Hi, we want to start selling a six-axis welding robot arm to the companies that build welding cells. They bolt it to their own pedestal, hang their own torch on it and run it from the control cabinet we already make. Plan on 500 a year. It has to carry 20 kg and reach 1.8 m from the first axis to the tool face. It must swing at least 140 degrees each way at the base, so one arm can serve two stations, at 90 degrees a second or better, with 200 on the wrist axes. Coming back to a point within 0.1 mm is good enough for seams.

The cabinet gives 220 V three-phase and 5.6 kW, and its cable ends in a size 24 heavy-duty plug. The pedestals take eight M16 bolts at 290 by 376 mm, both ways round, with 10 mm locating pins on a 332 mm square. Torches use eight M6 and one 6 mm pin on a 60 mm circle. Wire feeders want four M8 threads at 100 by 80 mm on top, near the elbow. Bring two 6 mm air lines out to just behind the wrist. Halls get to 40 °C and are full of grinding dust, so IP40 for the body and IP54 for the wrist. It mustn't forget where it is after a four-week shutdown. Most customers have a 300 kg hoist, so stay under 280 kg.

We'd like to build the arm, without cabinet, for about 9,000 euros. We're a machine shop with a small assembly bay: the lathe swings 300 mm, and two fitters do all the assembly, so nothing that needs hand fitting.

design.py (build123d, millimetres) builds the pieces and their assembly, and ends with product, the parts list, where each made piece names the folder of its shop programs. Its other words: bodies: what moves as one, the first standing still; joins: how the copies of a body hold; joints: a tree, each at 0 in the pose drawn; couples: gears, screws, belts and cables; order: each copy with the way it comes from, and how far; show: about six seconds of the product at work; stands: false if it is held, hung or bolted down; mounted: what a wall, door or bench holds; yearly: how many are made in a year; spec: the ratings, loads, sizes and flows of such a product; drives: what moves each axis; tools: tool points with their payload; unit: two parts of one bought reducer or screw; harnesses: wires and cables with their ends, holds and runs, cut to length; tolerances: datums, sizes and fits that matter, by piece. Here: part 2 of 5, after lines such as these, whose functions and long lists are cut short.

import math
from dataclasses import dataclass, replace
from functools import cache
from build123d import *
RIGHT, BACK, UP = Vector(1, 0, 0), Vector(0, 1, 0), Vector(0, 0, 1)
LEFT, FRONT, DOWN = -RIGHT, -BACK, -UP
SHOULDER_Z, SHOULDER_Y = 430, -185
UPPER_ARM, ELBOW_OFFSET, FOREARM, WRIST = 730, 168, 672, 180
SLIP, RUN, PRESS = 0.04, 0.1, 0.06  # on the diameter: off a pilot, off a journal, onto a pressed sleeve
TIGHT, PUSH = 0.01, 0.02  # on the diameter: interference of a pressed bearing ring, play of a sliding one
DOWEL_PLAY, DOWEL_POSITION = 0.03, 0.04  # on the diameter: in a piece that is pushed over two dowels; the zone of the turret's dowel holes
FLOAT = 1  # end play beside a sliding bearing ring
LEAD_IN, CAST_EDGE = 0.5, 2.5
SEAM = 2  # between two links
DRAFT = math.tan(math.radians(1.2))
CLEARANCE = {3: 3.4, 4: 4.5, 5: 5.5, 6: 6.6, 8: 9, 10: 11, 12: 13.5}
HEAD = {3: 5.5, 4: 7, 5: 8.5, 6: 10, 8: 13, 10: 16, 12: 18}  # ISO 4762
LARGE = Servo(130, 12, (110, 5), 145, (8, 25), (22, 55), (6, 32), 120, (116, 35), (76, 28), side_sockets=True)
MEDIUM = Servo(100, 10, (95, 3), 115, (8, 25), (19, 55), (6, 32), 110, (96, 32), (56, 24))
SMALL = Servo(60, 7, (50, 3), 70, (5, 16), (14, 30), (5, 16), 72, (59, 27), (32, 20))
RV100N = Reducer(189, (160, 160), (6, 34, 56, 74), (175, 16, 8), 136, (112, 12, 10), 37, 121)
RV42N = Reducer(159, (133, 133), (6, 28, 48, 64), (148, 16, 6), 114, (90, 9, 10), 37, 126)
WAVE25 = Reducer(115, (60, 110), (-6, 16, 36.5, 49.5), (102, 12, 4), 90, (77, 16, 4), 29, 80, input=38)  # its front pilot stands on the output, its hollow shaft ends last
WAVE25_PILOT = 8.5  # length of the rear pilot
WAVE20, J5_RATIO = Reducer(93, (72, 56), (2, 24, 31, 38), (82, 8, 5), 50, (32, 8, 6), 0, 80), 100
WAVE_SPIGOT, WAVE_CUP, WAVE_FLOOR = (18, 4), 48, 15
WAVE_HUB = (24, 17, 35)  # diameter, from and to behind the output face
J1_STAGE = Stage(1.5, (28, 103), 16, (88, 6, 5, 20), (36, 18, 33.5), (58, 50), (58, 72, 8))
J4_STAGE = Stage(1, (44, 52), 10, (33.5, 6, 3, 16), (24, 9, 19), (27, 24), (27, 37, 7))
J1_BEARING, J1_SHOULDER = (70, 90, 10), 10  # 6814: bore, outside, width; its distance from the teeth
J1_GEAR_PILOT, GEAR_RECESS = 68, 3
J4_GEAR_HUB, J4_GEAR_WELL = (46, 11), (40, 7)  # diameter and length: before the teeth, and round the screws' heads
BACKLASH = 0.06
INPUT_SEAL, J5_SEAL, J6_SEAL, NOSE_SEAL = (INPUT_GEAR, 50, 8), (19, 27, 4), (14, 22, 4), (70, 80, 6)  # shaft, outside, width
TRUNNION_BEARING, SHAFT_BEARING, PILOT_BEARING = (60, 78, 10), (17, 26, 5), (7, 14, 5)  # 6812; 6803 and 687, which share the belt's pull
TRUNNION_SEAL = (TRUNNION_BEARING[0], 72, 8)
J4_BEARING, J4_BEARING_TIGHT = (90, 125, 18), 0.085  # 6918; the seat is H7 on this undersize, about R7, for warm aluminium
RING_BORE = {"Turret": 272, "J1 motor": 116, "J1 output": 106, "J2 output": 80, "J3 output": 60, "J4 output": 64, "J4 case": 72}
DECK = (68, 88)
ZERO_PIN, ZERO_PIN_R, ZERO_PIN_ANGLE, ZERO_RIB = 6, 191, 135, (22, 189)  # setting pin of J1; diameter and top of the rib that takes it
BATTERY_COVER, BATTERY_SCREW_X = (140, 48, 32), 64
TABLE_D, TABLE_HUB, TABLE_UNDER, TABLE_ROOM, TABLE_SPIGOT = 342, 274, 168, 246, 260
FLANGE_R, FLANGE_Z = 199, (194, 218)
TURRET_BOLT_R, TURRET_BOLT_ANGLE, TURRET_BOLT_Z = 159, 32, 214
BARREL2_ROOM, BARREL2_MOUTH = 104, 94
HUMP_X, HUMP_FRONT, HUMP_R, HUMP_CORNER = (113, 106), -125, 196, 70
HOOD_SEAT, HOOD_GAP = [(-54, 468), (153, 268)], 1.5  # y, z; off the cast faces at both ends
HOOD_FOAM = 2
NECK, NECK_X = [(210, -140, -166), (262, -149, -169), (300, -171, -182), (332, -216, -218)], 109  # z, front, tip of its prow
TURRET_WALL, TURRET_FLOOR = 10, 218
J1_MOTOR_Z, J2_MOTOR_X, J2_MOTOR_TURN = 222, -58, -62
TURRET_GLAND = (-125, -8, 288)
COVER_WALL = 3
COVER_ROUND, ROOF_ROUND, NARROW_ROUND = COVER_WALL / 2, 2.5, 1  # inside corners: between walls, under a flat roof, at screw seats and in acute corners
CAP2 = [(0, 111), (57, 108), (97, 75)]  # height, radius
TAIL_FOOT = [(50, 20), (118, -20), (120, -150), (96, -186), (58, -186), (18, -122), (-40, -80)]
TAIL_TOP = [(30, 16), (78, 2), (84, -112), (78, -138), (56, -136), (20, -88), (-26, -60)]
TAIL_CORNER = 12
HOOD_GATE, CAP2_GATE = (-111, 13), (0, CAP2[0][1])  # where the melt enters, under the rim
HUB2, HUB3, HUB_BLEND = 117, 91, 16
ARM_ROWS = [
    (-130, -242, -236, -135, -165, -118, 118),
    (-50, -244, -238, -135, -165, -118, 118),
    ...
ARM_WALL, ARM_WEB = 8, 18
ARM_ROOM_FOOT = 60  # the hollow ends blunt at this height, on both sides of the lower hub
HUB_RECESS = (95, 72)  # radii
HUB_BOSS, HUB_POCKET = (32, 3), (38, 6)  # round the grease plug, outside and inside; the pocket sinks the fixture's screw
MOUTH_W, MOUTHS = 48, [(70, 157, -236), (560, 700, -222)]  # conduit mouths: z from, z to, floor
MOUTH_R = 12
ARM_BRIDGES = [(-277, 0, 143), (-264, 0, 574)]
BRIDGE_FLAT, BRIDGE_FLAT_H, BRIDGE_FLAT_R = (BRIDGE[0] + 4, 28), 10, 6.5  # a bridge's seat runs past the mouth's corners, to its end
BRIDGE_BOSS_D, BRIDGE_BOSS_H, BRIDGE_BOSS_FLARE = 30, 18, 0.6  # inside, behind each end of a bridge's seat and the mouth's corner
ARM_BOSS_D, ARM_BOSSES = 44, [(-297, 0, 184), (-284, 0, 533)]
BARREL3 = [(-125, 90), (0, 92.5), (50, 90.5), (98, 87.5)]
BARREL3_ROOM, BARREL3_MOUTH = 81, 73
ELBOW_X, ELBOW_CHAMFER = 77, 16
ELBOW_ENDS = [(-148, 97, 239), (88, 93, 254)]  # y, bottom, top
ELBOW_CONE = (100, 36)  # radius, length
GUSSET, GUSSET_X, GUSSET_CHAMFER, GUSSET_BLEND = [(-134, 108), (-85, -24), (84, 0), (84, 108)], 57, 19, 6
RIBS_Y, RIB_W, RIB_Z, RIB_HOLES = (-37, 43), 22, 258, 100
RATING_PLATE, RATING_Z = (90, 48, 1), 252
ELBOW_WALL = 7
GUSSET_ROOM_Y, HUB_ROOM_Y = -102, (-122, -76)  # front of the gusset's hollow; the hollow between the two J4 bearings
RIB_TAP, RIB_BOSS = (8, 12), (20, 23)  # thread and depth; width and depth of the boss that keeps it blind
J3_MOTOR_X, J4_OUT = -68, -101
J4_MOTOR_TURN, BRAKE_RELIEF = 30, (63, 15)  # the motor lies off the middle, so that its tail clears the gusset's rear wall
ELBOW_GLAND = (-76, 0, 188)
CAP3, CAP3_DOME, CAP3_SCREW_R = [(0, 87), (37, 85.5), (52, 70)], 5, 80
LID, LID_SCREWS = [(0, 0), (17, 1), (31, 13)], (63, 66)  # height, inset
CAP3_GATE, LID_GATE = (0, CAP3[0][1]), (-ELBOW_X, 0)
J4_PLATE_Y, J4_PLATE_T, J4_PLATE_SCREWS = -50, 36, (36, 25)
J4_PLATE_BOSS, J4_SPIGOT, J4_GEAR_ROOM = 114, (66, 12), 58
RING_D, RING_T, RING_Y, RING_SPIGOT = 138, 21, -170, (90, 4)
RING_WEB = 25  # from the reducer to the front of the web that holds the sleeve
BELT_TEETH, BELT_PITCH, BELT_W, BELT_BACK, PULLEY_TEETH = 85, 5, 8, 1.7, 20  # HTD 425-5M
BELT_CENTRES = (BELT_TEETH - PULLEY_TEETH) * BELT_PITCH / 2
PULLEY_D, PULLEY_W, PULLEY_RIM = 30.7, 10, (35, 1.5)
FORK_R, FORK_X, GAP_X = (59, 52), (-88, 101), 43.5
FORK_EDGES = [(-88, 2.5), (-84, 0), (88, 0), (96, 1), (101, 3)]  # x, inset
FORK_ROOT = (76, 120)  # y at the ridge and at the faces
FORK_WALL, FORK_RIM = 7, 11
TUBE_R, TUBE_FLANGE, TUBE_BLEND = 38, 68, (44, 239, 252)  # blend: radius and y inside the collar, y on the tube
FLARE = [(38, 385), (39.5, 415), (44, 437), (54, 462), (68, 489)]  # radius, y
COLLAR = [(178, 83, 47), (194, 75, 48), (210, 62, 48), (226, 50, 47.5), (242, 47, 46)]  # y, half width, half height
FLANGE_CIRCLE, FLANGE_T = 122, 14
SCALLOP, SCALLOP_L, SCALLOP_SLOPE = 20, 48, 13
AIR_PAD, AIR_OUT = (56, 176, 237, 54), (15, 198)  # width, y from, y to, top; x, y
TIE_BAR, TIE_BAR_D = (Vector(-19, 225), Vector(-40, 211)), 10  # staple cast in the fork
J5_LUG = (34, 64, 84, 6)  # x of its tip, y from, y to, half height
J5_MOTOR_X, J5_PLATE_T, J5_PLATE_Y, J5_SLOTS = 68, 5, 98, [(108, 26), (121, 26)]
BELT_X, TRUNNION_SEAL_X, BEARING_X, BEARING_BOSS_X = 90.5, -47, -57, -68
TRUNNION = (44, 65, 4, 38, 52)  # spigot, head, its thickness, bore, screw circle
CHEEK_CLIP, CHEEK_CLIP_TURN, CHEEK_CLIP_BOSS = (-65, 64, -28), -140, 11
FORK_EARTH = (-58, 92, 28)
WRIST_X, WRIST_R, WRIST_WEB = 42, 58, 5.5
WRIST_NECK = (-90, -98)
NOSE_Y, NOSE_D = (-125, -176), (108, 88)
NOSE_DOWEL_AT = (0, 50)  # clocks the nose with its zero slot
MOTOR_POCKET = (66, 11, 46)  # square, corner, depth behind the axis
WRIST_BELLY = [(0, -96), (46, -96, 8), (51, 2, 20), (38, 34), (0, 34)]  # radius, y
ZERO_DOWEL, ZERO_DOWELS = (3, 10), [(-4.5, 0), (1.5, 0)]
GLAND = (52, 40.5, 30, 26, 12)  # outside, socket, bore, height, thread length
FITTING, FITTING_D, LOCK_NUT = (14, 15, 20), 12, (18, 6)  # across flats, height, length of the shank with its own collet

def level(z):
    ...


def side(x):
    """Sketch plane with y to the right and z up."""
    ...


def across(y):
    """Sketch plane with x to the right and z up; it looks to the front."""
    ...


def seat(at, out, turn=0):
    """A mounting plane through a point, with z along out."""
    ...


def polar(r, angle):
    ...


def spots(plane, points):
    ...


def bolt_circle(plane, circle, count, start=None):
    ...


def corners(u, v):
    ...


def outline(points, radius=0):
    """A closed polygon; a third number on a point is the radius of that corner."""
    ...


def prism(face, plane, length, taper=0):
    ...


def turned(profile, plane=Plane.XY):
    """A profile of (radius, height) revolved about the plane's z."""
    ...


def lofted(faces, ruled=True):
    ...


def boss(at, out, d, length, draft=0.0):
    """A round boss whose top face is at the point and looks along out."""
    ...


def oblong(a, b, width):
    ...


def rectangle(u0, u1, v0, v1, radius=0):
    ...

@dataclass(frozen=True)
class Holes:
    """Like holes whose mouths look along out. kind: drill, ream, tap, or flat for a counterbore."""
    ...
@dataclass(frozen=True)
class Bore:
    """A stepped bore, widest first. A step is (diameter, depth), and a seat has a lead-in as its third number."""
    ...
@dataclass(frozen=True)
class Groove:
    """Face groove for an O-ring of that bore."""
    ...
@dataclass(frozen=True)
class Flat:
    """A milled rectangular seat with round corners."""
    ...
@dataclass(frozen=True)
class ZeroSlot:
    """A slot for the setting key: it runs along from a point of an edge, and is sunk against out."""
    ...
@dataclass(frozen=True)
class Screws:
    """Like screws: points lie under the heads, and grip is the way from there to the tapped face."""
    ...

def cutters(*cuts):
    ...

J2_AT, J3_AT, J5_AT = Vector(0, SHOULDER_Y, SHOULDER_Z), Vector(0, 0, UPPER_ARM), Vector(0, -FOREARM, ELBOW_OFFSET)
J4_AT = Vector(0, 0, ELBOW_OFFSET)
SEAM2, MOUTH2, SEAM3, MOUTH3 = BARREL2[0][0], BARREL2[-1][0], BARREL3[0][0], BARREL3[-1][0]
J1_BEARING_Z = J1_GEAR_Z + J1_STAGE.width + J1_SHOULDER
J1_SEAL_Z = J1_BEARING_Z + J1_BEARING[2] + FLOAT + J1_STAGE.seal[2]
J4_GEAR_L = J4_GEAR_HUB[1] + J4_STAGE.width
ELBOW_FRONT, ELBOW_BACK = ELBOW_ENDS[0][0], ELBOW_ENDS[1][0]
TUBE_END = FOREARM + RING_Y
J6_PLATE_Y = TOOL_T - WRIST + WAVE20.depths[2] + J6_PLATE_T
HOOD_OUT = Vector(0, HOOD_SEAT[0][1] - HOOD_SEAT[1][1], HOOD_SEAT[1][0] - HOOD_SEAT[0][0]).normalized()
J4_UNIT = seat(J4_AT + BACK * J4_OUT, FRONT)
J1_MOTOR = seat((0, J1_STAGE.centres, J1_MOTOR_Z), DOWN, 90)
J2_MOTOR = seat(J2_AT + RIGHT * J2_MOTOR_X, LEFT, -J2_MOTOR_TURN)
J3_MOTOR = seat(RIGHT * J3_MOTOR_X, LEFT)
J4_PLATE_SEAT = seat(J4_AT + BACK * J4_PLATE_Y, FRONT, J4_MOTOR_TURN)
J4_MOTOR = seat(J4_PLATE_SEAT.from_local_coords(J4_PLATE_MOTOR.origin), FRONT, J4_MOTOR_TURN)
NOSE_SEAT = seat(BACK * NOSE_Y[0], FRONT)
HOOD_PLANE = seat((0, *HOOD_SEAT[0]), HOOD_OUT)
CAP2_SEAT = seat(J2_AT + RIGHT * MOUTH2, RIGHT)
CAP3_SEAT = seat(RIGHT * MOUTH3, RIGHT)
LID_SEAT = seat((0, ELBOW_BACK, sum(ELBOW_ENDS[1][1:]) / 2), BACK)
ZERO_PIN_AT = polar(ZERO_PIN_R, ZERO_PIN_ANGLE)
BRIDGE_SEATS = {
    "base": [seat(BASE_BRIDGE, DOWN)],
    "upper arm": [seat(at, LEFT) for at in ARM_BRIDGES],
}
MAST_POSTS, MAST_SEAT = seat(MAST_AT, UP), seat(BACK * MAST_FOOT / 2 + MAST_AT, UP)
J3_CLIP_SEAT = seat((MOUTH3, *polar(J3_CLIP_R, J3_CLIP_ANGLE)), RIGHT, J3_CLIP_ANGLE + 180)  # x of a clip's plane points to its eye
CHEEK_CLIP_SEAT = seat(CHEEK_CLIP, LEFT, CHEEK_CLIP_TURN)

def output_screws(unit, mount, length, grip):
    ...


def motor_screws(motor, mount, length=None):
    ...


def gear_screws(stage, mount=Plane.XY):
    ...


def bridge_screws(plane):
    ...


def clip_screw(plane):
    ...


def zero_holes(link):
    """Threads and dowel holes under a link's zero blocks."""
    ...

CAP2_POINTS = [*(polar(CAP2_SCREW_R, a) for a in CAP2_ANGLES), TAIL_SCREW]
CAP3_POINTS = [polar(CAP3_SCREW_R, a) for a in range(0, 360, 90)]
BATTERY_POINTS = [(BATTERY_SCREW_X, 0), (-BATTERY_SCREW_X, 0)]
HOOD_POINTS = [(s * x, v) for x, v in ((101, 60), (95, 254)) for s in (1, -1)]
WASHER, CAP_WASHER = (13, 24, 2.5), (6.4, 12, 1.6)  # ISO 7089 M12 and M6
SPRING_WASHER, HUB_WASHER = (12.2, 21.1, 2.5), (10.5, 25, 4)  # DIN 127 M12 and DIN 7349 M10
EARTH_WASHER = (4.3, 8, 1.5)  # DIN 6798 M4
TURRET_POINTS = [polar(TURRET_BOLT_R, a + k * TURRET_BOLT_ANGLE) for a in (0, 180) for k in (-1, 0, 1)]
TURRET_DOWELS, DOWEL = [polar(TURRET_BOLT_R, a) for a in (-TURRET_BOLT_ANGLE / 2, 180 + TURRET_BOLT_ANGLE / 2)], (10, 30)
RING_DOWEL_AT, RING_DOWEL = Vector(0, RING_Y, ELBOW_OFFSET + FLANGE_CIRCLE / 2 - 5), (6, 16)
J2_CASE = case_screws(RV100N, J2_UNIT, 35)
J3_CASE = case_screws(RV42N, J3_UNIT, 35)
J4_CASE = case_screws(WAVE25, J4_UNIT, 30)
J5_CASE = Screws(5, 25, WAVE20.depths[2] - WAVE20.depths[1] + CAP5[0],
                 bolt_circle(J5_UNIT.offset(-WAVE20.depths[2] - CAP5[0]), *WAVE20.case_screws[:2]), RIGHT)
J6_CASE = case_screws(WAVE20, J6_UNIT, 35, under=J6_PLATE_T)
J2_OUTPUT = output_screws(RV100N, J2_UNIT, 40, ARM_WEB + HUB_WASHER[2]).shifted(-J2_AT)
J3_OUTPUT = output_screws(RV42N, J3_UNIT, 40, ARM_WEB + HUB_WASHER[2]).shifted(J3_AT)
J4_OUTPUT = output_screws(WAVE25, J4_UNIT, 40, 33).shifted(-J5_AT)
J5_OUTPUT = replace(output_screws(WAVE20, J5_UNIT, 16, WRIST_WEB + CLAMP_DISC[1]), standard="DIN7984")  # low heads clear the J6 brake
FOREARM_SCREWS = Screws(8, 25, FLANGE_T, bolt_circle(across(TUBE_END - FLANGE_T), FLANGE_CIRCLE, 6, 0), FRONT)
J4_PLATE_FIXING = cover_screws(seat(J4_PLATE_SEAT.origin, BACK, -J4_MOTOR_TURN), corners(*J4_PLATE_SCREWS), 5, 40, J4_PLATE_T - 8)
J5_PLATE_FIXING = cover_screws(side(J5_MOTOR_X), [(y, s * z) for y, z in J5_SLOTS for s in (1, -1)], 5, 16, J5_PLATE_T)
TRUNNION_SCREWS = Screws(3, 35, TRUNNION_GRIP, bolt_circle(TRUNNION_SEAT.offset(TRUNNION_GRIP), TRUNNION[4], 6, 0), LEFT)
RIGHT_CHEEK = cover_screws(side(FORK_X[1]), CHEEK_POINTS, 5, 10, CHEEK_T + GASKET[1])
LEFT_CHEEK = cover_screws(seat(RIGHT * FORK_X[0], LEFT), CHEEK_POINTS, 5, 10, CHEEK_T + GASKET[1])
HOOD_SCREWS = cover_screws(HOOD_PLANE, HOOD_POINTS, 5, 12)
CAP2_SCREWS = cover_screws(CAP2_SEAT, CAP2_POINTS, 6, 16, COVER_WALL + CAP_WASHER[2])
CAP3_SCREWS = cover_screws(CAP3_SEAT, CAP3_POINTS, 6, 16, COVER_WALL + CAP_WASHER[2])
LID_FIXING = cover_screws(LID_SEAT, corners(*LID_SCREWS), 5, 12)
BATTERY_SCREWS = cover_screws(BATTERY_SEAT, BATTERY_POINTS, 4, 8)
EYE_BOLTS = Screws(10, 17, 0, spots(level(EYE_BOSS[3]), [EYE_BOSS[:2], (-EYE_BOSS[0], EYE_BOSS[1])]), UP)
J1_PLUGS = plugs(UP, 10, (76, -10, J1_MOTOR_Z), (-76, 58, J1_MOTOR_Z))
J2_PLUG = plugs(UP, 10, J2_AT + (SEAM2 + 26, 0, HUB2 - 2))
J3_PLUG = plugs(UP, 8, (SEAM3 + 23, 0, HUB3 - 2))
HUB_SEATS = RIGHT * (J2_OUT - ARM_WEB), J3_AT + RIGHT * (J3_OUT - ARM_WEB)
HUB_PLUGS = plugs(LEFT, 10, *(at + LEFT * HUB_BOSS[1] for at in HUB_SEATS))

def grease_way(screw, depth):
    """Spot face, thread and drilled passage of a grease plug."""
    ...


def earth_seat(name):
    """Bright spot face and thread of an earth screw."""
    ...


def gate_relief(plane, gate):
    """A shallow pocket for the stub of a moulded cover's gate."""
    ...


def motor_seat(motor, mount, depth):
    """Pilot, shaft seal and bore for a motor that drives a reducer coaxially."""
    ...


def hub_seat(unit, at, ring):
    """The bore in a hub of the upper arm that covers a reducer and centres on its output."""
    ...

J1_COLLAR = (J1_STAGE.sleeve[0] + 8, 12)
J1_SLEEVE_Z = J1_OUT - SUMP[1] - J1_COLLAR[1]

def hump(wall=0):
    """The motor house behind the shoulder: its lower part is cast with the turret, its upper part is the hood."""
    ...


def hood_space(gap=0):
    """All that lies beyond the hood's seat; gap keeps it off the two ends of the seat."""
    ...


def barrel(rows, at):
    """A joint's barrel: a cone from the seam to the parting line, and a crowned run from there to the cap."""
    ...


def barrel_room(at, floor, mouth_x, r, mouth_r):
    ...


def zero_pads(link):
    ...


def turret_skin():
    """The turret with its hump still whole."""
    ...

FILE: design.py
@cache
def turret_room():
    """One room for both motors and the cables"""
    inner, (front, tip) = NECK_X - TURRET_WALL, (y + 15 for y in NECK[0][1:])
    posts = bridge_screws(MAST_POSTS).tapped().points
    with BuildPart() as part:
        add(hump(TURRET_WALL))
        split(bisect_by=level(TURRET_FLOOR))
        add(prism(rectangle(HUMP_FRONT - 1, -90 + TURRET_WALL, 0, SHOULDER_Z), side(-200), 400), mode=Mode.SUBTRACT)
        add(prism(outline([(-inner, -40), (-inner, front), (0, tip, 60), (inner, front), (inner, -40)], 18), level(TURRET_FLOOR), SHOULDER_Z - TURRET_FLOOR))
        add(boss(J2_AT + RIGHT * (J2_MOTOR_X - 4), RIGHT, 2 * HUB2, 80), mode=Mode.SUBTRACT)
        add(barrel_room(J2_AT, J2_MOTOR_X - 4, MOUTH2, BARREL2_ROOM, BARREL2_MOUTH))
        add(prism(oblong((0, 0), polar(128, J2_MOTOR_TURN), 64), CAP2_SEAT.offset(10), -62))
        add(boss(J2_MOTOR.origin, RIGHT, LARGE.boss, 6, 0.5), mode=Mode.SUBTRACT)
        add(prism(rectangle(-68, 68, -48, 168, 14), level(J1_MOTOR_Z), -10), mode=Mode.SUBTRACT)
        add([boss(p, UP, 26, 10) for p in J1_PLUGS.points], mode=Mode.SUBTRACT)
        add([boss(p, UP, 18, 60, 2 * DRAFT) for p in posts], mode=Mode.SUBTRACT)
        add([boss(p + HOOD_OUT * 4, HOOD_OUT, 20, 28) for p in HOOD_SCREWS.tapped().points], mode=Mode.SUBTRACT)
    return part.solid()


TURRET_CUTS = [
    Bore((0, 0, FLANGE_Z[0]), DOWN, ((TABLE_SPIGOT, 4, LEAD_IN), (J1_BEARING[1] + PUSH, 4 + J1_BEARING[2] + FLOAT, 1),
                                     (J1_STAGE.seal[1], J1_SEAL_Z - FLANGE_Z[0], LEAD_IN), (J1_STAGE.sleeve[0] + 3, J1_MOTOR_Z - FLANGE_Z[0] + 3))),
    Bore(J1_MOTOR.origin, UP, ((LARGE.pilot[0], LARGE.pilot[1] + 1, LEAD_IN), (50, J1_MOTOR_Z - FLANGE_Z[0] - 3))),
    Groove(J1_MOTOR.origin, UP, RING_BORE["J1 motor"]),
    motor_screws(LARGE, J1_MOTOR).tapped(),
    Bore(J2_AT + RIGHT * SEAM2, LEFT, ((RV100N.pilots[1], 20, 1), (RV100N.output, 32))),
    *motor_seat(LARGE, J2_MOTOR, 26), J2_CASE.tapped(), CAP2_SCREWS.tapped(), HOOD_SCREWS.tapped(),
    gate_relief(CAP2_SEAT, CAP2_GATE), gate_relief(HOOD_PLANE, HOOD_GATE),
    Holes("drill", CLEARANCE[12], TURRET_BOLT_Z - FLANGE_Z[0], spots(level(FLANGE_Z[0]), TURRET_POINTS), DOWN, through=True),
    *(Bore(p, UP, ((WASHER[1] + 1, 2),)) for p in spots(level(TURRET_BOLT_Z + 2), TURRET_POINTS)),
    Holes("ream", DOWEL[0] + DOWEL_PLAY, FLANGE_Z[1] - FLANGE_Z[0], spots(level(FLANGE_Z[0]), TURRET_DOWELS), DOWN, through=True),
    EYE_BOLTS.sunk(2, 20), EYE_BOLTS.tapped(),
    Holes("flat", GLAND[0] - 2, 3, (Vector(TURRET_GLAND) + LEFT * 3,), LEFT),
    Holes("tap", 36, 28, (Vector(TURRET_GLAND),), LEFT, through=True),
    bridge_screws(MAST_POSTS).tapped(), *zero_holes("turret"),
    Holes("ream", ZERO_PIN, FLANGE_Z[1] - FLANGE_Z[0], spots(level(FLANGE_Z[0]), [ZERO_PIN_AT]), DOWN, through=True),
    *grease_way(J1_PLUGS, J1_MOTOR_Z - J1_BEARING_Z)[1:], *grease_way(J2_PLUG, 50),
]


def make_turret():
    with BuildPart() as part:
        add(turret_skin())
        add(hood_space() & hump(-1), mode=Mode.SUBTRACT)
        add(turret_room(), mode=Mode.SUBTRACT)
        add(cutters(*TURRET_CUTS), mode=Mode.SUBTRACT)
    return part.part


# ================================================================ upper arm
def arm_section(row, wall):
    """A section of the bow: two crowned faces whose edges roll toward the flanks."""
    z, out_crown, out_edge, in_crown, in_edge, front, back = row
    margin = wall or -3
    faces = [(out_crown + wall, out_edge + wall / 2), (in_crown - wall, in_edge - wall / 2)]
    with BuildSketch() as sketch:
        with BuildLine():
            for y in (front + margin, back - margin):
                for crown, edge in faces:
                    lean = math.copysign(0.025 * y, edge - crown)
                    Bezier((crown, 0), (crown + lean, 0.75 * y), (crown + lean + 0.15 * (edge - crown), 0.86 * y), (edge, y))
                Line((faces[0][1], y), (faces[1][1], y))
        make_face()
    return level(z) * sketch.face()


def hub_blend(bow, at, r, toward):
    """The cove between a hub and the bow's inner face; it runs out toward both flanks."""
    sections = []
    for angle in range(-56, 57, 14):
        out, size = toward.rotate(Axis.X, angle), HUB_BLEND * math.cos(math.radians(1.5 * angle))
        root, toe = (bow.find_intersection_points(Axis(out * reach + at, LEFT))[0][0] + (LEFT - out) * 0.6 for reach in (r, r + size))
        with BuildLine() as cove:
            Bezier(toe, root, root + RIGHT * size)
            Polyline(root + RIGHT * size, root + (LEFT - out) * 3, toe)
        sections.append(Face(cove.wire()))
    return lofted(sections, ruled=False)


@cache
def arm_skin():
    waist = [row for row in ARM_ROWS if HUB2 / 2 < row[0] < UPPER_ARM]
    with BuildPart() as part:
        with BuildSketch(side(SEAM2)):
            with BuildLine():
                ends = []
                for way, column, lean in ((-1, 5, 10), (1, 6, 6)):
                    (y2, z2), (y3, z3) = polar(HUB2, lean), polar(HUB3, -0.4 * lean)
                    ends.append([(way * y2, z2), (way * y3, UPPER_ARM + z3)])
                    Spline(ends[-1][0], *((row[column], row[0]) for row in waist), ends[-1][1], tangents=((-way * z2, y2), (-way * z3, y3)))
                ThreePointArc(ends[0][0], (0, -HUB2), ends[1][0])
                ThreePointArc(ends[0][1], (0, UPPER_ARM + HUB3), ends[1][1])
            make_face()
        extrude(amount=200, dir=LEFT)
        add(lofted([arm_section(row, 0) for row in ARM_ROWS], ruled=False), mode=Mode.INTERSECT)
        blends = [hub_blend(part.solid(), *hub) for hub in ((Vector(), HUB2, UP), (J3_AT, HUB3, DOWN))]
        add(boss(RIGHT * (SEAM2 - SEAM), RIGHT, 2 * HUB2, 90))
        add(boss(J3_AT + RIGHT * (SEAM3 - SEAM), RIGHT, 2 * HUB3, 60))
        add(blends)
        add([boss(at, LEFT, ARM_BOSS_D, 24) for at in ARM_BOSSES])
        add(zero_pads("upper arm"))
    return part.solid()


def hub_recess(at, r):
    """The open recess over a hub's bolt circle, with a raised seat for the screws"""
    d, height = HUB_BOSS
    return turned([(0, height), (d / 2, height), (d / 2, 0), (r - 14, 0), (r - 12, -3), (r, -3, 5), (r + 3, 110), (0, 110)], seat(at, LEFT))


@cache
def arm_room():
    """The hollow of the bow, with the two mouths of the conduit"""
    with BuildPart() as part:
        add(lofted([arm_section(row, ARM_WALL) for row in ARM_ROWS if row[0] < UPPER_ARM], ruled=False))
        split(bisect_by=level(ARM_ROOM_FOOT))
        add([boss(at, RIGHT, 2 * r, 400) for at, r in (((0, 0, 0), HUB2 - 6), (J3_AT, HUB3 + 2))], mode=Mode.SUBTRACT)
        add([boss(p + RIGHT * BRIDGE_BOSS_H, RIGHT, BRIDGE_BOSS_D, 2 * BRIDGE_BOSS_H, BRIDGE_BOSS_FLARE)
             for plane in BRIDGE_SEATS["upper arm"] for p in bridge_screws(plane).tapped().points], mode=Mode.SUBTRACT)
        add([prism(rectangle(-MOUTH_W / 2, MOUTH_W / 2, z0, z1, MOUTH_R), side(floor), -70) for z0, z1, floor in MOUTHS])
        add([hub_recess(at, r) for at, r in zip(HUB_SEATS, HUB_RECESS)])
    return part.solid()


HUB_HOLES = [replace(screws.clear(), depth=ARM_WEB, points=screws.down(HUB_WASHER[2])) for screws in (J2_OUTPUT, J3_OUTPUT)]
HUB_POCKETS = [Bore(at + RIGHT * ARM_WEB, RIGHT, (HUB_POCKET,)) for at in HUB_SEATS]
HUB_THREADS = HUB_PLUGS.tapped(through=HUB_BOSS[1] + ARM_WEB - HUB_POCKET[1])
ARM_CUTS = [
    *hub_seat(RV100N, RIGHT * (SEAM2 - SEAM), RING_BORE["J2 output"]),
    *hub_seat(RV42N, J3_AT + RIGHT * (SEAM3 - SEAM), RING_BORE["J3 output"]),
    *HUB_HOLES, *HUB_POCKETS, HUB_THREADS,
    *(Flat(at, LEFT, BRIDGE_FLAT, BRIDGE_FLAT_H, BRIDGE_FLAT_R) for at in ARM_BRIDGES),
    *(bridge_screws(plane).tapped() for plane in BRIDGE_SEATS["upper arm"]),
    *zero_holes("upper arm"),
    Holes("tap", 10, 20, tuple(Vector(at) for at in ARM_BOSSES), LEFT, through=True),
]


def make_upper_arm():
    with BuildPart() as part:
        add(arm_skin())
        add(arm_room(), mode=Mode.SUBTRACT)
        add(cutters(*ARM_CUTS), mode=Mode.SUBTRACT)
    return part.part


# ================================================================ elbow
def box_section(bottom, top, inset=0, crown=0.0):
    """The chamfered square of the J4 box; crown lifts the middle of top and bottom for draft."""
    x, c, low, high = ELBOW_X - inset, ELBOW_CHAMFER - 0.6 * inset, bottom + inset, top - inset
    right = [(x - c, low), (x, low + c), (x, high - c), (x - c, high)]
    left = [(-u, v) for u, v in right[::-1]]
    return outline([(0, low - crown, 0), *right, (0, high + crown, 0), *left] if crown else right + left, 3)


def rib_face(y):
    x, half = (RIB_HOLES + RIB_W) / 2, RIB_W / 2
    return outline([(-x, y - half, 10), (0, y - half - 1.5), (x, y - half, 10), (x, y + half, 10), (0, y + half + 1.5), (-x, y + half, 10)])


def gusset_section(x):
    lean = DRAFT * abs(x)
    bevel = GUSSET_CHAMFER if abs(x) == GUSSET_X else lean
    return side(x) * outline([(y + (bevel if y < 0 else -lean), z) for y, z in GUSSET])


def gusset_on_barrel():
    edge = GUSSET_X - GUSSET_CHAMFER
    with BuildPart() as part:
        add(lofted([gusset_section(x) for x in (-GUSSET_X, -edge, 0, edge, GUSSET_X)]))
        add(barrel(BARREL3, (0, 0, 0)))
        fillet(part.edges(Select.NEW), GUSSET_BLEND)
    return part.solid()


def nose_cone(wall=0):
    """The cone that takes the box's front corners down to the J4 ring, or its inside behind a wall."""
    cone_r, cone_l = ELBOW_CONE
    length = ELBOW_BACK - ELBOW_FRONT
    setback = wall / math.sin(math.atan2(cone_r - RING_D / 2, cone_l))
    nose = [(0, 0), (RING_D / 2, 0), (cone_r, cone_l), (2 * cone_r, 3 * cone_l), (2 * cone_r, length), (0, length)]
    return turned(nose, seat(J4_AT + BACK * (ELBOW_FRONT + setback), BACK))


@cache
def elbow_skin():
    with BuildPart() as part:
        add(lofted([across(y) * box_section(bottom, top, crown=DRAFT * ELBOW_X) for y, bottom, top in ELBOW_ENDS]))
        add(nose_cone(), mode=Mode.INTERSECT)
        add(gusset_on_barrel())
        add([prism(rib_face(y), level(RIB_Z), -24) for y in RIBS_Y])
        add(prism(rectangle(-RATING_PLATE[0] / 2 - 2, RATING_PLATE[0] / 2 + 2, *RIBS_Y), level(RATING_Z), -14))
        add(zero_pads("elbow"))
    return part.solid()


RIB_POINTS = [(s * RIB_HOLES / 2, y) for y in RIBS_Y for s in (1, -1)]


def box_room():
    return lofted([across(y) * box_section(bottom, top, ELBOW_WALL) for y, bottom, top in ELBOW_ENDS])


def hub_room():
    """Keeps the walls even between the J4 support bearing and the reducer"""
    with BuildPart() as part:
        add(box_room())
        split(bisect_by=across(HUB_ROOM_Y[0]), keep=Keep.BOTTOM)
        split(bisect_by=across(HUB_ROOM_Y[1]), keep=Keep.TOP)
        add(nose_cone(ELBOW_WALL), mode=Mode.INTERSECT)
    return part.solid()


@cache
def elbow_room():
    """Barrel, gusset and box as one room"""
    (_, top), (toe, _), (back, _) = GUSSET[:3]
    floor, w = J4_PLATE_Y - 4, ELBOW_WALL
    web = [(floor, top - 18), (GUSSET_ROOM_Y, top - 18), (toe + 14, 10), (back - w - 2, 10), (back - w - 2, top + 8), (floor, top + 8)]
    with BuildPart() as part:
        add(box_room())
        split(bisect_by=across(floor), keep=Keep.BOTTOM)
        add(prism(outline(web, 4), side(w - GUSSET_X), 2 * (GUSSET_X - w)))
        add(barrel_room((0, 0, 0), J3_MOTOR_X - 4, MOUTH3, BARREL3_ROOM, BARREL3_MOUTH))
        add(boss(J3_MOTOR.origin, RIGHT, MEDIUM.boss, 6, 0.5), mode=Mode.SUBTRACT)
        add(boss(J4_PLATE_SEAT.origin, BACK, J4_PLATE_BOSS, 6, 0.5), mode=Mode.SUBTRACT)
        add([boss(p + BACK, BACK, 18, 17) for p in LID_FIXING.tapped().points], mode=Mode.SUBTRACT)
        add([prism(oblong((x, y), (2 * x, y), RIB_BOSS[0]), level(RIB_Z), -RIB_BOSS[1]) for x, y in RIB_POINTS], mode=Mode.SUBTRACT)
        add(boss(Vector(ELBOW_GLAND) + RIGHT * (GLAND[4] + 1), RIGHT, GLAND[0], 12), mode=Mode.SUBTRACT)
    return part.solid()


J4_SEAT = J4_UNIT.offset(-WAVE25.depths[2])
J4_SEAT_DEPTH = J4_SEAT.origin.Y - ELBOW_FRONT

ELBOW_CUTS = [
    Bore(RIGHT * SEAM3, LEFT, ((RV42N.pilots[1], 18, 1), (RV42N.output, 30))),
    *motor_seat(MEDIUM, J3_MOTOR, 30), J3_CASE.tapped(), CAP3_SCREWS.tapped(),
    Bore(J4_AT + BACK * ELBOW_FRONT, FRONT, ((J4_BEARING[1] - J4_BEARING_TIGHT, J4_BEARING[2], LEAD_IN), (WAVE25.rim + 3, J4_SEAT_DEPTH - WAVE25_PILOT + 1),
                                             (WAVE25.pilots[1], J4_SEAT_DEPTH, 0), (J4_SPIGOT[0], J4_PLATE_Y + 1 - ELBOW_FRONT, 0))),
    Bore((J4_MOTOR.origin.X, ELBOW_BACK, J4_MOTOR.origin.Z), BACK, (BRAKE_RELIEF,)), clip_screw(J3_CLIP_SEAT).tapped(),
    Groove(J4_SEAT.origin, FRONT, RING_BORE["J4 case"]),
    Holes("tap", J4_PLATE_FIXING.d, J4_PLATE_Y - J4_SEAT.origin.Y, spots(seat(J4_SEAT.origin, FRONT, J4_MOTOR_TURN), corners(*J4_PLATE_SCREWS)), FRONT, through=True),
    J4_CASE.tapped(through=J4_PLATE_Y - J4_SEAT.origin.Y), LID_FIXING.tapped(), gate_relief(CAP3_SEAT, CAP3_GATE), gate_relief(LID_SEAT, LID_GATE),
    Holes("tap", *RIB_TAP, spots(level(RIB_Z), RIB_POINTS), UP),  # accessory pad
    Holes("flat", GLAND[0] - 2, 3, (Vector(ELBOW_GLAND) + LEFT * 3,), LEFT),
    Holes("tap", 36, GLAND[4] + 2, (Vector(ELBOW_GLAND),), LEFT, through=True),
    *zero_holes("elbow"),
    *grease_way(J3_PLUG, 34),
]


def make_elbow_housing():
    with BuildPart() as part:
        add(elbow_skin())
        add([elbow_room(), hub_room()], mode=Mode.SUBTRACT)
        add(cutters(*ELBOW_CUTS), mode=Mode.SUBTRACT)
    return part.part


# ================================================================ forearm
def cheek_outline(inset=0):
    """Two rounds, on J5 and on its motor, joined by tangents."""
    a, b = FORK_R[0] - inset, FORK_R[1] - inset
    angle = math.degrees(math.acos((a - b) / BELT_CENTRES))
    (ua, va), (ub, vb) = polar(a, angle), polar(b, angle)
    with BuildSketch() as sketch:
        with BuildLine():
            ThreePointArc((ua, va), (-a, 0), (ua, -va))
            Line((ua, -va), (BELT_CENTRES + ub, -vb))
            ThreePointArc((BELT_CENTRES + ub, -vb), (BELT_CENTRES + b, 0), (BELT_CENTRES + ub, vb))
            Line((BELT_CENTRES + ub, vb), (ua, va))
        make_face()
    return sketch.face()


def fork_gap(wall=0):
    """The room between the cheeks; its root is a ridge, so that the wrist swings far."""
    high, (ridge, root) = FORK_R[0] + 4, FORK_ROOT
    half = GAP_X + wall
    rows = [(-high, half + DRAFT * high, root + 6), (0, half, ridge), (high, half + DRAFT * high, root + 6)]
    return lofted([level(z) * rectangle(-x, x, -2 * high, y + 1.3 * wall, 5 + wall) for z, x, y in rows])


def tube(wall=0):
    """The forearm's tube with its flared flange."""
    flare = [(min(r - wall, RING_SPIGOT[0] / 2 - 4 + k / 2) if wall else r, y) for k, (r, y) in enumerate(FLARE)]
    start, end = BELT_CENTRES + 30, TUBE_END + wall
    neck = (TUBE_R - wall, start if wall else TUBE_BLEND[2])
    with BuildPart() as part:
        with BuildSketch():
            with BuildLine():
                Line(flare[0], neck)
                root = Vector(neck) if wall else TangentArc(neck, TUBE_BLEND[:2], tangent=(0, -1)) @ 1
                Polyline(root, (0, root.Y), (0, end), (flare[-1][0], end), flare[-1])
                Polyline(flare) if wall else Spline(flare, tangents=((0, 1), (1, 1.9)))
            make_face()
        revolve(axis=Axis.Y)
    return part.solid()


@cache
def forearm_skin():
    width, y0, y1, top = AIR_PAD
    tip, lug0, lug1, half = J5_LUG
    with BuildPart() as collar:
        for y, a, b in COLLAR:
            with BuildSketch(across(y)):
                Ellipse(a, b)
        loft()
        fillet(collar.edges().sort_by(Axis.Y)[-1], 6)
    with BuildPart() as part:
        add(lofted([side(x) * cheek_outline(inset) for x, inset in FORK_EDGES]))
        add(fork_gap(), mode=Mode.SUBTRACT)
        add(collar.part)
        add(tube())
        add(prism(rectangle(-width / 2, width / 2, y0, y1, 5), level(top - 26), 26, 3))
        add(prism(outline([(lug0, 0, 3), (lug1 + 8, -2 * half), (lug1 + 8, 2 * half)]), side(tip), GAP_X + 3 - tip))
    return part.solid()


J5_PLATE_SEAT = Flat(Vector(J5_MOTOR_X, J5_PLATE_Y + 15), RIGHT, (54, 70), 2, 10.5)  # milled, so that the pulleys stand in line


def tie_bar(a, b):
    """A staple for a cable tie: two legs from the floor, and a rung in the middle plane."""
    with BuildPart() as part:
        add([boss(leg + UP * (TIE_BAR_D / 2 + 1), UP, TIE_BAR_D, FORK_R[0] + TIE_BAR_D) for leg in (a, b)])
        add(boss(a, (a - b).normalized(), TIE_BAR_D - 2, (a - b).length))
    return part.solid()


@cache
def forearm_room():
    """Both cheeks, the motor's room between them and the tube's bore"""
    x0, x1 = FORK_X
    with BuildPart() as part:
        add(prism(cheek_outline(FORK_WALL), side(x0 + 8), x1 - x0 - 16))
        add(prism(cheek_outline(FORK_RIM), side(x0 - 10), x1 - x0 + 20))
        add(fork_gap(FORK_WALL), mode=Mode.SUBTRACT)
        add(boss(RIGHT * (x1 + 10), RIGHT, 2 * FORK_R[0], x1 + 10), mode=Mode.SUBTRACT)
        add(boss(RIGHT * BEARING_BOSS_X, LEFT, TRUNNION_BEARING[1] + 2 * FORK_WALL, 30), mode=Mode.SUBTRACT)
        add(prism(rectangle(J5_PLATE_Y, BELT_CENTRES - SMALL.frame / 2 - 4, -60, 60), side(J5_MOTOR_X + J5_PLATE_SEAT.height), GAP_X - J5_MOTOR_X), mode=Mode.SUBTRACT)
        add(prism(rectangle(0, J5_PLATE_Y, -30, 30, 6), side(BELT_X - 10), 40))
        for screws in (LEFT_CHEEK, RIGHT_CHEEK):
            add([boss(p + screws.out * 20, screws.out, 13, 38) for p in screws.points], mode=Mode.SUBTRACT)
        add(tube(FORK_WALL))
        add(lofted([across(y - 3) * Face(Wire.make_ellipse(a - FORK_WALL - 1, b - FORK_WALL)) for y, a, b in [*COLLAR[:-1], (COLLAR[-1][0], TUBE_R + 3, TUBE_R + 1)]]))
        add([tie_bar(*TIE_BAR), boss(CHEEK_CLIP, LEFT, CHEEK_CLIP_BOSS, -CHEEK_CLIP[0] - GAP_X, 2 * DRAFT)], mode=Mode.SUBTRACT)
        add(boss(Vector(FORK_EARTH) + LEFT * EARTH_WASHER[2], LEFT, 18, 12), mode=Mode.SUBTRACT)
    return part.solid()


NEST = Flat(Vector((FLANGE_CIRCLE - HEAD[8]) / 2 - 1, TUBE_END - FLANGE_T - 7), RIGHT, (14, SCALLOP + 1), 16, 3.5)
SCALLOP_AT, SCALLOP_WAY = NEST.at + (SCALLOP / 2 + 0.5, -5), Vector(*polar(1, 90 - SCALLOP_SLOPE))


def scallop(angle):
    """The groove in the flare that one flange screw lies in, with a flat-bottomed nest for its head."""
    with BuildPart() as part:
        add(NEST.solids())
        add(boss(SCALLOP_AT, SCALLOP_WAY, SCALLOP, SCALLOP_L))
    return part.solid().rotate(Axis.Y, angle)


J5_CASE_HOLES = J5_CASE.tapped(through=WRIST_X + WAVE20.depths[1] - GAP_X)
FOREARM_CUTS = [
    Bore(BACK * TUBE_END, BACK, ((RING_SPIGOT[0], RING_SPIGOT[1] + 1, LEAD_IN),)),
    Holes("drill", CLEARANCE[8], FLANGE_T, FOREARM_SCREWS.down(FLANGE_T), BACK, through=True),
    Holes("ream", RING_DOWEL[0], RING_DOWEL[1] / 2 + 1, (RING_DOWEL_AT - J5_AT,), BACK),
    Bore(RIGHT * FORK_X[1], RIGHT, ((WAVE20.rim + 1, FORK_X[1] - WRIST_X - WAVE20.depths[1]), (WAVE20.pilots[0], FORK_X[1] - WRIST_X, LEAD_IN))),
    Bore(RIGHT * BEARING_BOSS_X, LEFT, ((TRUNNION_BEARING[1] - TIGHT, BEARING_X - BEARING_BOSS_X, LEAD_IN),
                                        (TRUNNION_SEAL[1], TRUNNION_SEAL_X - BEARING_BOSS_X, LEAD_IN), (TRUNNION_SEAL[0] + 4, 26))),
    J5_PLATE_SEAT, *earth_seat("fork"), clip_screw(CHEEK_CLIP_SEAT).tapped(),
    ZeroSlot(Vector(GAP_X, 0, FORK_R[0]), UP, RIGHT, 7, 3),  # J5
    RIGHT_CHEEK.tapped(), LEFT_CHEEK.tapped(), J5_PLATE_FIXING.tapped(),
    Holes("tap", FITTING_D, 22, spots(level(AIR_PAD[3]), [AIR_OUT, (-AIR_OUT[0], AIR_OUT[1])]), UP, through=True, fine=True),
]


def make_forearm():
    with BuildPart() as part:
        add(forearm_skin())
        add(forearm_room(), mode=Mode.SUBTRACT)
        add([scallop(angle) for angle in range(0, 360, 60)], mode=Mode.SUBTRACT)
        add(cutters(*FOREARM_CUTS, J5_CASE_HOLES), mode=Mode.SUBTRACT)
    return part.part


# ================================================================ wrist
def wrist_section(crown, edge):
    with BuildSketch() as sketch:
        with BuildLine():
            for s in (1, -1):
                ThreePointArc((s * WRIST_X, s * edge), (0, s * crown), (-s * WRIST_X, s * edge))
                Line((-s * WRIST_X, s * edge), (-s * WRIST_X, -s * edge))
        make_face()
    return sketch.face()


@cache
def wrist_skin():
    r, (neck, shoulder) = NOSE_D[0] / 2, WRIST_NECK
    heel = across(0) * wrist_section(WRIST_R, WRIST_R - 2)
    half_plan = [(WRIST_X, neck), (r + 2, shoulder - 2), (r + 2, NOSE_Y[0])]
    with BuildPart() as part:
        add(boss(BACK * NOSE_Y[0], FRONT, 2 * r, neck - NOSE_Y[0]))
        add(prism(outline(half_plan + [(-x, y) for x, y in half_plan[::-1]]), level(-WRIST_R), 2 * WRIST_R), mode=Mode.INTERSECT)
        add(lofted([across(neck) * wrist_section(r, math.sqrt(r * r - WRIST_X ** 2)), heel]))
        revolve(heel.split(Plane.XY), Axis((0, 0, 0), LEFT), 180)
    return part.solid()


def wrist_room():
    """The pocket for the J6 motor and its leads"""
    square, corner, deep = MOTOR_POCKET
    with BuildPart() as part:
        add(prism(outline(corners(square / 2, square / 2), corner), across(deep), deep - NOSE_Y[0] + 10))
        fillet(part.edges().group_by(Axis.Y)[-1], corner - 1)
        add(turned(WRIST_BELLY, seat((0, 0, 0), BACK)) & prism(rectangle(-200, 200, -200, 200), side(1 - square / 2), square - 2))
    return part.solid()


WRIST_CUTS = [
    Bore(BACK * NOSE_Y[0], FRONT, ((WAVE20.rim, J6_PLATE_Y - NOSE_Y[0], LEAD_IN),)),
    Bore(LEFT * WRIST_X, LEFT, ((TRUNNION[0], 2 * WRIST_X - WRIST_WEB, LEAD_IN), (WAVE_SPIGOT[0], 2 * WRIST_X + 0.5, 0))),
    Holes("drill", CLEARANCE[6], WRIST_WEB, J5_OUTPUT.down(J5_OUTPUT.grip), RIGHT, through=True),
    J6_CASE.tapped(), TRUNNION_SCREWS.tapped(through=13),
    Holes("ream", ZERO_DOWEL[0], ZERO_DOWEL[1] / 2, spots(NOSE_SEAT, [NOSE_DOWEL_AT]), FRONT),
    ZeroSlot(Vector(WRIST_X, 0, WRIST_R - 2), RIGHT, DOWN, 3, 6),  # J5
]


def make_wrist_body():
    with BuildPart() as part:
        add(wrist_skin())
        add(wrist_room(), mode=Mode.SUBTRACT)
        add(cutters(*WRIST_CUTS), mode=Mode.SUBTRACT)
    return part.part


# ================================================================ moulded covers
def notch(plane, at, toward, d, floor, height=150):
    """A recess for a screw in a cover's skirt, open toward the outside, with draft."""
    far = Vector(at) + Vector(toward).normalized() * 40
    with BuildPart() as part:
        add(prism(oblong(at, (far.X, far.Y), d + 2 * DRAFT * height), plane.offset(height), floor - height, math.degrees(math.atan(DRAFT))))
        fillet(part.faces().sort_by(Axis(plane.origin, plane.z_dir))[0].edges(), NARROW_ROUND)
    return part.solid()


def above_rim(edges):
    return [edge for edge in edges if edge.center().Z > 0.01]


def recessed(shape, wall, points, d, plane=Plane.XY, sideways=False, radius=COVER_ROUND):
    """A cover's solid at that depth under its surface, less the screw recesses; its hollow is rounded where they meet the walls."""
    floor = COVER_WALL - wall if wall < COVER_WALL else -2
    with BuildPart() as part:
        add(shape)
        add([notch(plane, p, (p[0], 0) if sideways else p, HEAD[d] + 5 + 2 * wall, floor) for p in points], mode=Mode.SUBTRACT)
        if wall == COVER_WALL:
            fillet(above_rim(part.edges(Select.NEW)), radius)
    return part.solid()


def hood_form(wall=0):
    return recessed(hump(wall), wall, HOOD_POINTS, HOOD_SCREWS.d, HOOD_PLANE, sideways=True)


def j2_cap_tail(wall):
    """The tail over the motor's plugs; its hollow has round corners under the roof as well."""
    ends = [(0, TAIL_FOOT), (CAP2[-1][0] - wall, TAIL_TOP)]
    plans = [level(z) * outline(points, TAIL_CORNER if wall < COVER_WALL else 0) for z, points in ends]
    with BuildPart() as part:
        loft([Face(plan.outer_wire().offset_2d(-wall, Kind.INTERSECTION)) if wall else plan for plan in plans], ruled=True)
        if wall == COVER_WALL:
            fillet(part.edges().filter_by(Plane.XY, reverse=True), TAIL_CORNER - wall)
            fillet(part.faces().sort_by(Axis.Z)[-1].edges(), COVER_ROUND)
    return part.solid()


def j2_cap_form(wall=0):
    (_, foot), (knee_z, knee), (top, face) = CAP2
    cone = turned([(0, 0), (foot - wall, 0), (knee - wall, knee_z - 0.35 * wall, 6 - wall), (face - 0.45 * wall, top - wall, 5 - wall), (0, top - wall)])
    with BuildPart() as part:
        for lobe in (cone, j2_cap_tail(wall)):
            add(recessed(lobe, wall, CAP2_POINTS, CAP2_SCREWS.d))
    return part.solid()


def j3_cap_form(wall=0):
    (_, foot), (knee_z, knee), (top, face) = CAP3
    rim = (face - 0.4 * wall, top - wall)
    with BuildPart() as part:
        with BuildSketch(Plane.XZ.rotated((0, 0, 45))) as profile:
            with BuildLine():
                Polyline((0, top + CAP3_DOME - wall), (0, 0), (foot - wall, 0), (knee - wall, knee_z - 0.4 * wall), rim)
                TangentArc((0, top + CAP3_DOME - wall), rim, tangent=(1, 0))
            make_face()
            fillet([v for v in profile.vertices() if v.X > 1 and v.Y > 1], 5 - wall)
        revolve(axis=Axis.Z)
    return recessed(part.solid(), wall, CAP3_POINTS, CAP3_SCREWS.d)


def lid_form(wall=0):
    half = (ELBOW_ENDS[1][2] - ELBOW_ENDS[1][1]) / 2
    rows = [(z - sink * wall, inset + grow * wall) for (z, inset), sink, grow in zip(LID, (0, 0.4, 1), (1, 1, 0.45))]
    with BuildPart() as part:
        loft([level(z) * box_section(-half, half, inset) for z, inset in rows], ruled=True)
        if wall == COVER_WALL:
            fillet(above_rim(part.edges().filter_by(Plane.XY)), ROOF_ROUND)
    return recessed(part.solid(), wall, corners(*LID_SCREWS), LID_FIXING.d, radius=NARROW_ROUND)


def battery_cover_form(wall=0):
    length, width, height = BATTERY_COVER
    with BuildPart() as part:
        add(prism(outline(corners(length / 2 - wall, width / 2 - wall), 6 - wall), Plane.XY, height - wall, 1.5))
        if wall == COVER_WALL:
            fillet(part.faces().sort_by(Axis.Z)[-1].edges(), ROOF_ROUND)
    return recessed(part.solid(), wall, BATTERY_POINTS, BATTERY_SCREWS.d)


def cover_holes(points, d, plane=Plane.XY):
    return Holes("drill", CLEARANCE[d], COVER_WALL, spots(plane.offset(COVER_WALL), points), plane.z_dir, through=True)


def shelled(form, holes):
    with BuildPart() as part:
        add(form())
        add(form(COVER_WALL), mode=Mode.SUBTRACT)
        add(cutters(holes), mode=Mode.SUBTRACT)
    return part.part


def make_hood():
    with BuildPart() as part:
        add(shelled(hood_form, cover_holes(HOOD_POINTS, HOOD_SCREWS.d, HOOD_PLANE)))
        add(hood_space(HOOD_GAP), mode=Mode.INTERSECT)
    return part.part


def make_j2_cap():
    return shelled(j2_cap_form, cover_holes(CAP2_POINTS, CAP2_SCREWS.d))


def make_j3_cap():
    return shelled(j3_cap_form, cover_holes(CAP3_POINTS, CAP3_SCREWS.d))


def make_elbow_lid():
    return shelled(lid_form, cover_holes(corners(*LID_SCREWS), LID_FIXING.d))


def make_battery_cover():
    """Comes off for a change of the cell, while the connector box stays shut"""
    return shelled(battery_cover_form, cover_holes(BATTERY_POINTS, BATTERY_SCREWS.d))


def make_hood_seal(end):
    """Foam tape on the hood's upper (0) or lower (1) edge, squeezed by a quarter"""
    with BuildPart() as part:
        add(hump())
        add([hump(COVER_WALL), hood_space(HOOD_GAP)], mode=Mode.SUBTRACT)
        add(hood_space(HOOD_GAP - HOOD_FOAM), mode=Mode.INTERSECT)
    return part.solids().sort_by(Axis.Y)[end]


# ================================================================ turned pieces
def ring(bore, outside, z0, z1):
    return [(bore / 2, z0), (outside / 2, z0), (outside / 2, z1), (bore / 2, z1)]


def chamfered(profile, *indices, size=LEAD_IN):
    """The profile with those corners broken."""
    out = []
    for k, p in enumerate(profile):
        neighbours = (profile[k - 1], profile[(k + 1) % len(profile)]) if k in indices else ()
        out += [tuple(a + (b - a) * size / math.dist(p, q) for a, b in zip(p, q)) for q in neighbours] or [p]
    return out


def turned_piece(profile, *cuts):
    with BuildPart() as part:
        with BuildSketch(Plane.XZ):
            add(outline(profile))
        revolve(axis=Axis.Z)
        if cuts:
            add(cutters(*cuts), mode=Mode.SUBTRACT)
    return part.part


def set_screw(shaft, z, d, length):
    """A set screw opposite the key, with its tip on the shaft."""
    return Screws(d, length, 0, (Vector(-shaft / 2 - length, 0, z),), LEFT, "ISO4026")


def set_screw_hole(screw, outside):
    tip = screw.down(screw.length)[0]
    return Holes("tap", screw.d, outside / 2 + tip.X + 1, (Vector(-outside / 2, 0, tip.Z),), LEFT, through=True)


def keyway_size(motor):
    """Width (D10) of a hub's keyway and its top from the axis, DIN 6885."""
    return motor.key[0] + SLIP, motor.shaft[0] / 2 + motor.key[0] / 2 - 0.2


def keyway(motor, z0, z1):
    width, top = keyway_size(motor)
    return prism(rectangle(0, top, -width / 2, width / 2), level(z0), z1 - z0)


def key_seat(motor, z=None):
    """The floor of the keyseat in a shaft of that motor's size, DIN 6885."""
    z = motor.shaft[1] - motor.key[1] / 2 - 2 if z is None else z
    return Plane((motor.shaft[0] / 2 - motor.key[0] / 2 - 0.5, 0, z), UP, RIGHT)


def make_key(width, length):
    with BuildPart() as part:
        with BuildSketch():
            SlotOverall(length, width)
        extrude(amount=width)
    return part.part


def gear_outline(module, teeth):
    """Involute teeth, 20 degrees, with one tooth on +x."""
    pitch_r = module * teeth / 2
    base, root, tip = pitch_r * math.cos(math.radians(20)), pitch_r - 1.25 * module, pitch_r + module

    def half_angle(r):
        involute = [math.tan(a) - a for a in (math.radians(20), math.acos(min(base / r, 1)))]
        return math.degrees((math.pi * module / 2 - BACKLASH) / (2 * pitch_r) + involute[0] - involute[1])

    radii, step = [root + (tip - root) * k / 4 for k in range(5)], 360 / teeth
    with BuildLine() as tooth:
        for s in (-1, 1):
            Spline([polar(r, s * half_angle(r)) for r in radii])
        ThreePointArc([polar(tip, s * half_angle(tip)) for s in (-1, 0, 1)])
        ThreePointArc([polar(root, a) for a in (half_angle(root), step / 2, step - half_angle(root))])
    return Face(Wire([edge.rotate(Axis.Z, k * step) for k in range(teeth) for edge in tooth.edges()]))


def pinion_profile(stage, motor):
    (hub, z0, z1), tip = stage.pinion_hub, stage.module * (stage.teeth[0] + 2) / 2
    bore, z2 = motor.shaft[0] / 2, z1 + stage.width + 1
    return chamfered([(bore, z0), (hub / 2, z0), (hub / 2, z1), (tip, z1), (tip, z2), (bore, z2)], 0, 1)


def pinion_screw(stage, motor):
    return set_screw(motor.shaft[0], sum(stage.pinion_hub[1:]) / 2 - 1, 4, 5)


def make_pinion(stage, motor):
    """Hardened pinion on a motor's shaft"""
    hub, z0, z1 = stage.pinion_hub
    with BuildPart() as part:
        with BuildSketch(level(z1)):
            add(gear_outline(stage.module, stage.teeth[0]))
            Circle(motor.shaft[0] / 2, mode=Mode.SUBTRACT)
        extrude(amount=stage.width + 1)
        add(turned(chamfered(ring(motor.shaft[0], hub, z0, z1), 0, 1)))
        add(keyway(motor, z0, motor.shaft[1]), mode=Mode.SUBTRACT)
        add(cutters(set_screw_hole(pinion_screw(stage, motor), hub)), mode=Mode.SUBTRACT)
    return part.part


def j1_gear_profile(rim):
    bore, journal, width = J1_STAGE.sleeve[0] / 2 + 1, (J1_BEARING[0] + TIGHT) / 2, J1_STAGE.width
    shoulder = width + J1_SHOULDER
    top = shoulder + J1_BEARING[2]
    return chamfered([(J1_GEAR_PILOT / 2, 0), (rim, 0), (rim, width), (journal + 2, width), (journal + 2, shoulder), (journal, shoulder),
                      (journal, top), (bore, top), (bore, GEAR_RECESS), (J1_GEAR_PILOT / 2, GEAR_RECESS)], 0, 6)


def j4_gear_profile(rim):
    (hub, neck), (well, deep), bore, pilot = J4_GEAR_HUB, J4_GEAR_WELL, J4_STAGE.sleeve[0] / 2 + 0.5, WAVE25.input / 2
    return chamfered([(pilot, 0), (hub / 2, 0), (hub / 2, neck), (rim, neck), (rim, J4_GEAR_L), (well / 2, J4_GEAR_L), (well / 2, J4_GEAR_L - deep),
                      (bore, J4_GEAR_L - deep), (bore, GEAR_RECESS), (pilot, GEAR_RECESS)], 0, 1, 5)


J1_GEAR_CUTS = [gear_screws(J1_STAGE).sunk(J1_STAGE.width - gear_screws(J1_STAGE).grip), gear_screws(J1_STAGE).clear()]
J4_GEAR_CUTS = [gear_screws(J4_STAGE).clear()]


def make_centre_gear(stage, profile, teeth_from, cuts):
    """Hollow gear on the reducer's input sleeve"""
    web = stage.module * (stage.teeth[1] / 2 - 2)
    with BuildPart() as part:
        with BuildSketch(level(teeth_from)):
            add(gear_outline(stage.module, stage.teeth[1]))
            Circle(web, mode=Mode.SUBTRACT)
        extrude(amount=stage.width)
        add(turned(profile(web)))
        add(cutters(*cuts), mode=Mode.SUBTRACT)
    return part.part


def make_j1_pinion():
    return make_pinion(J1_STAGE, LARGE)


def make_j4_pinion():
    return make_pinion(J4_STAGE, SMALL)


def make_j1_centre_gear():
    return make_centre_gear(J1_STAGE, j1_gear_profile, 0, J1_GEAR_CUTS)


def make_j4_centre_gear():
    return make_centre_gear(J4_STAGE, j4_gear_profile, J4_GEAR_HUB[1], J4_GEAR_CUTS)


def sleeve_profile(stage, collar, length, tail=0):
    """A tube with a collar; a tail beyond the collar keeps the leads off the casting's edge."""
    (outside, bore), r = stage.sleeve, (collar[0] + PRESS) / 2
    mouth = [(bore / 2 + 2.5, -tail), (bore / 2 + 2.5, 0)] if tail else []
    profile = [(r, 0), (r, collar[1]), (outside / 2, collar[1]), (outside / 2, length), (bore / 2, length), (bore / 2, -tail), *mouth]
    return chamfered(profile, 0, 1, 3, 4, 5, size=(outside - bore) / 5)


J4_COLLAR = (J4_STAGE.sleeve[0] + 4, 14)
J1_SLEEVE = sleeve_profile(J1_STAGE, J1_COLLAR, J1_MOTOR_Z + 2 - J1_SLEEVE_Z, tail=J1_SLEEVE_Z - DECK[0] + 2)
J4_SLEEVE = sleeve_profile(J4_STAGE, J4_COLLAR, J4_PLATE_Y + J4_PLATE_T + 2 - J4_OUT + RING_WEB)


def make_j1_sleeve():
    """Keeps the cables out of the J1 reducer; they glide on its PTFE coat"""
    return turned_piece(J1_SLEEVE)


def make_j4_sleeve():
    """Turns with the forearm and leads its cables through J4"""
    return turned_piece(J4_SLEEVE)


RING_FACE, RING_RECESS = J4_OUT - RING_Y, 1 - WAVE25.depths[0]  # from the reducer's output face
RING_TOP, RING_HUB = RING_FACE + RING_SPIGOT[1], RING_FACE - RING_T
RING_JOURNAL, RING_RELIEF = J4_BEARING[0] - PUSH, RING_HUB - J4_BEARING[2] - 3
RING_PROFILE = chamfered([
    (WAVE25.pilots[0] / 2, 0), (J4_BEARING[0] / 2 - LEAD_IN, 0), (J4_BEARING[0] / 2 - LEAD_IN, RING_RELIEF), (RING_JOURNAL / 2, RING_RELIEF + 1.5),
    (RING_JOURNAL / 2, RING_HUB), (RING_D / 2, RING_HUB), (RING_D / 2, RING_FACE), ((RING_SPIGOT[0] - RUN) / 2, RING_FACE),
    ((RING_SPIGOT[0] - RUN) / 2, RING_TOP), (WAVE25.pilots[0] / 2, RING_TOP), (WAVE25.pilots[0] / 2, RING_WEB),
    (J4_COLLAR[0] / 2, RING_WEB), (J4_COLLAR[0] / 2, RING_WEB - J4_COLLAR[1]), (J4_STAGE.sleeve[0] / 2 + 0.25, RING_WEB - J4_COLLAR[1]),
    (J4_STAGE.sleeve[0] / 2 + 0.25, RING_RECESS), (WAVE25.pilots[0] / 2, RING_RECESS)], 0, 1, 5, 6, 8, 9, 11)
RING_FIXING = output_screws(WAVE25, Plane.XY, J4_OUTPUT.length, J4_OUTPUT.grip)
RING_CUTS = [
    RING_FIXING.sunk(RING_TOP - RING_FIXING.grip), RING_FIXING.clear(), Groove((0, 0, 0), DOWN, RING_BORE["J4 output"]),
    Holes("tap", FOREARM_SCREWS.d, RING_T, bolt_circle(level(RING_FACE), FLANGE_CIRCLE, 6, 0), UP, through=True),
    Holes("ream", RING_DOWEL[0], RING_DOWEL[1] / 2, (J4_UNIT.to_local_coords(RING_DOWEL_AT),), UP),
    ZeroSlot(Vector(0, RING_D / 2, RING_HUB), DOWN, FRONT, 4, 6),  # faces the block on the elbow
]


def make_j4_ring():
    """Carries the forearm; its hub runs in the support bearing and reaches back to the reducer"""
    return turned_piece(RING_PROFILE, *RING_CUTS)


# The J5 input shaft, its bearing cap and the trunnion stand along z as they lie along x in the fork.
CAP5_X = WRIST_X + WAVE20.depths[2]
J5_SEAL_X = WRIST_X + WAVE_HUB[2] + 0.5 + J5_SEAL[2]
SHAFT_BEARING_X, SHAFT_JOURNAL = J5_SEAL_X + 0.5, SHAFT_BEARING[0] + TIGHT
PILOT_BEARING_X, PILOT_JOURNAL = WRIST_X + WAVE_FLOOR - PILOT_BEARING[2], PILOT_BEARING[0] + TIGHT / 2
PULLEY_X = (BELT_X - 0.5 - PULLEY_RIM[1], BELT_X + BELT_W + 0.5 + PULLEY_RIM[1])  # the rims' outer faces, on J5 and on the motor
SHAFT_KEYS, SHAFT_KEY = (WRIST_X + 27, BELT_X + 4), (SMALL.key[0], 10)

HUB_SEAT = SMALL.shaft[0] - SLIP / 2
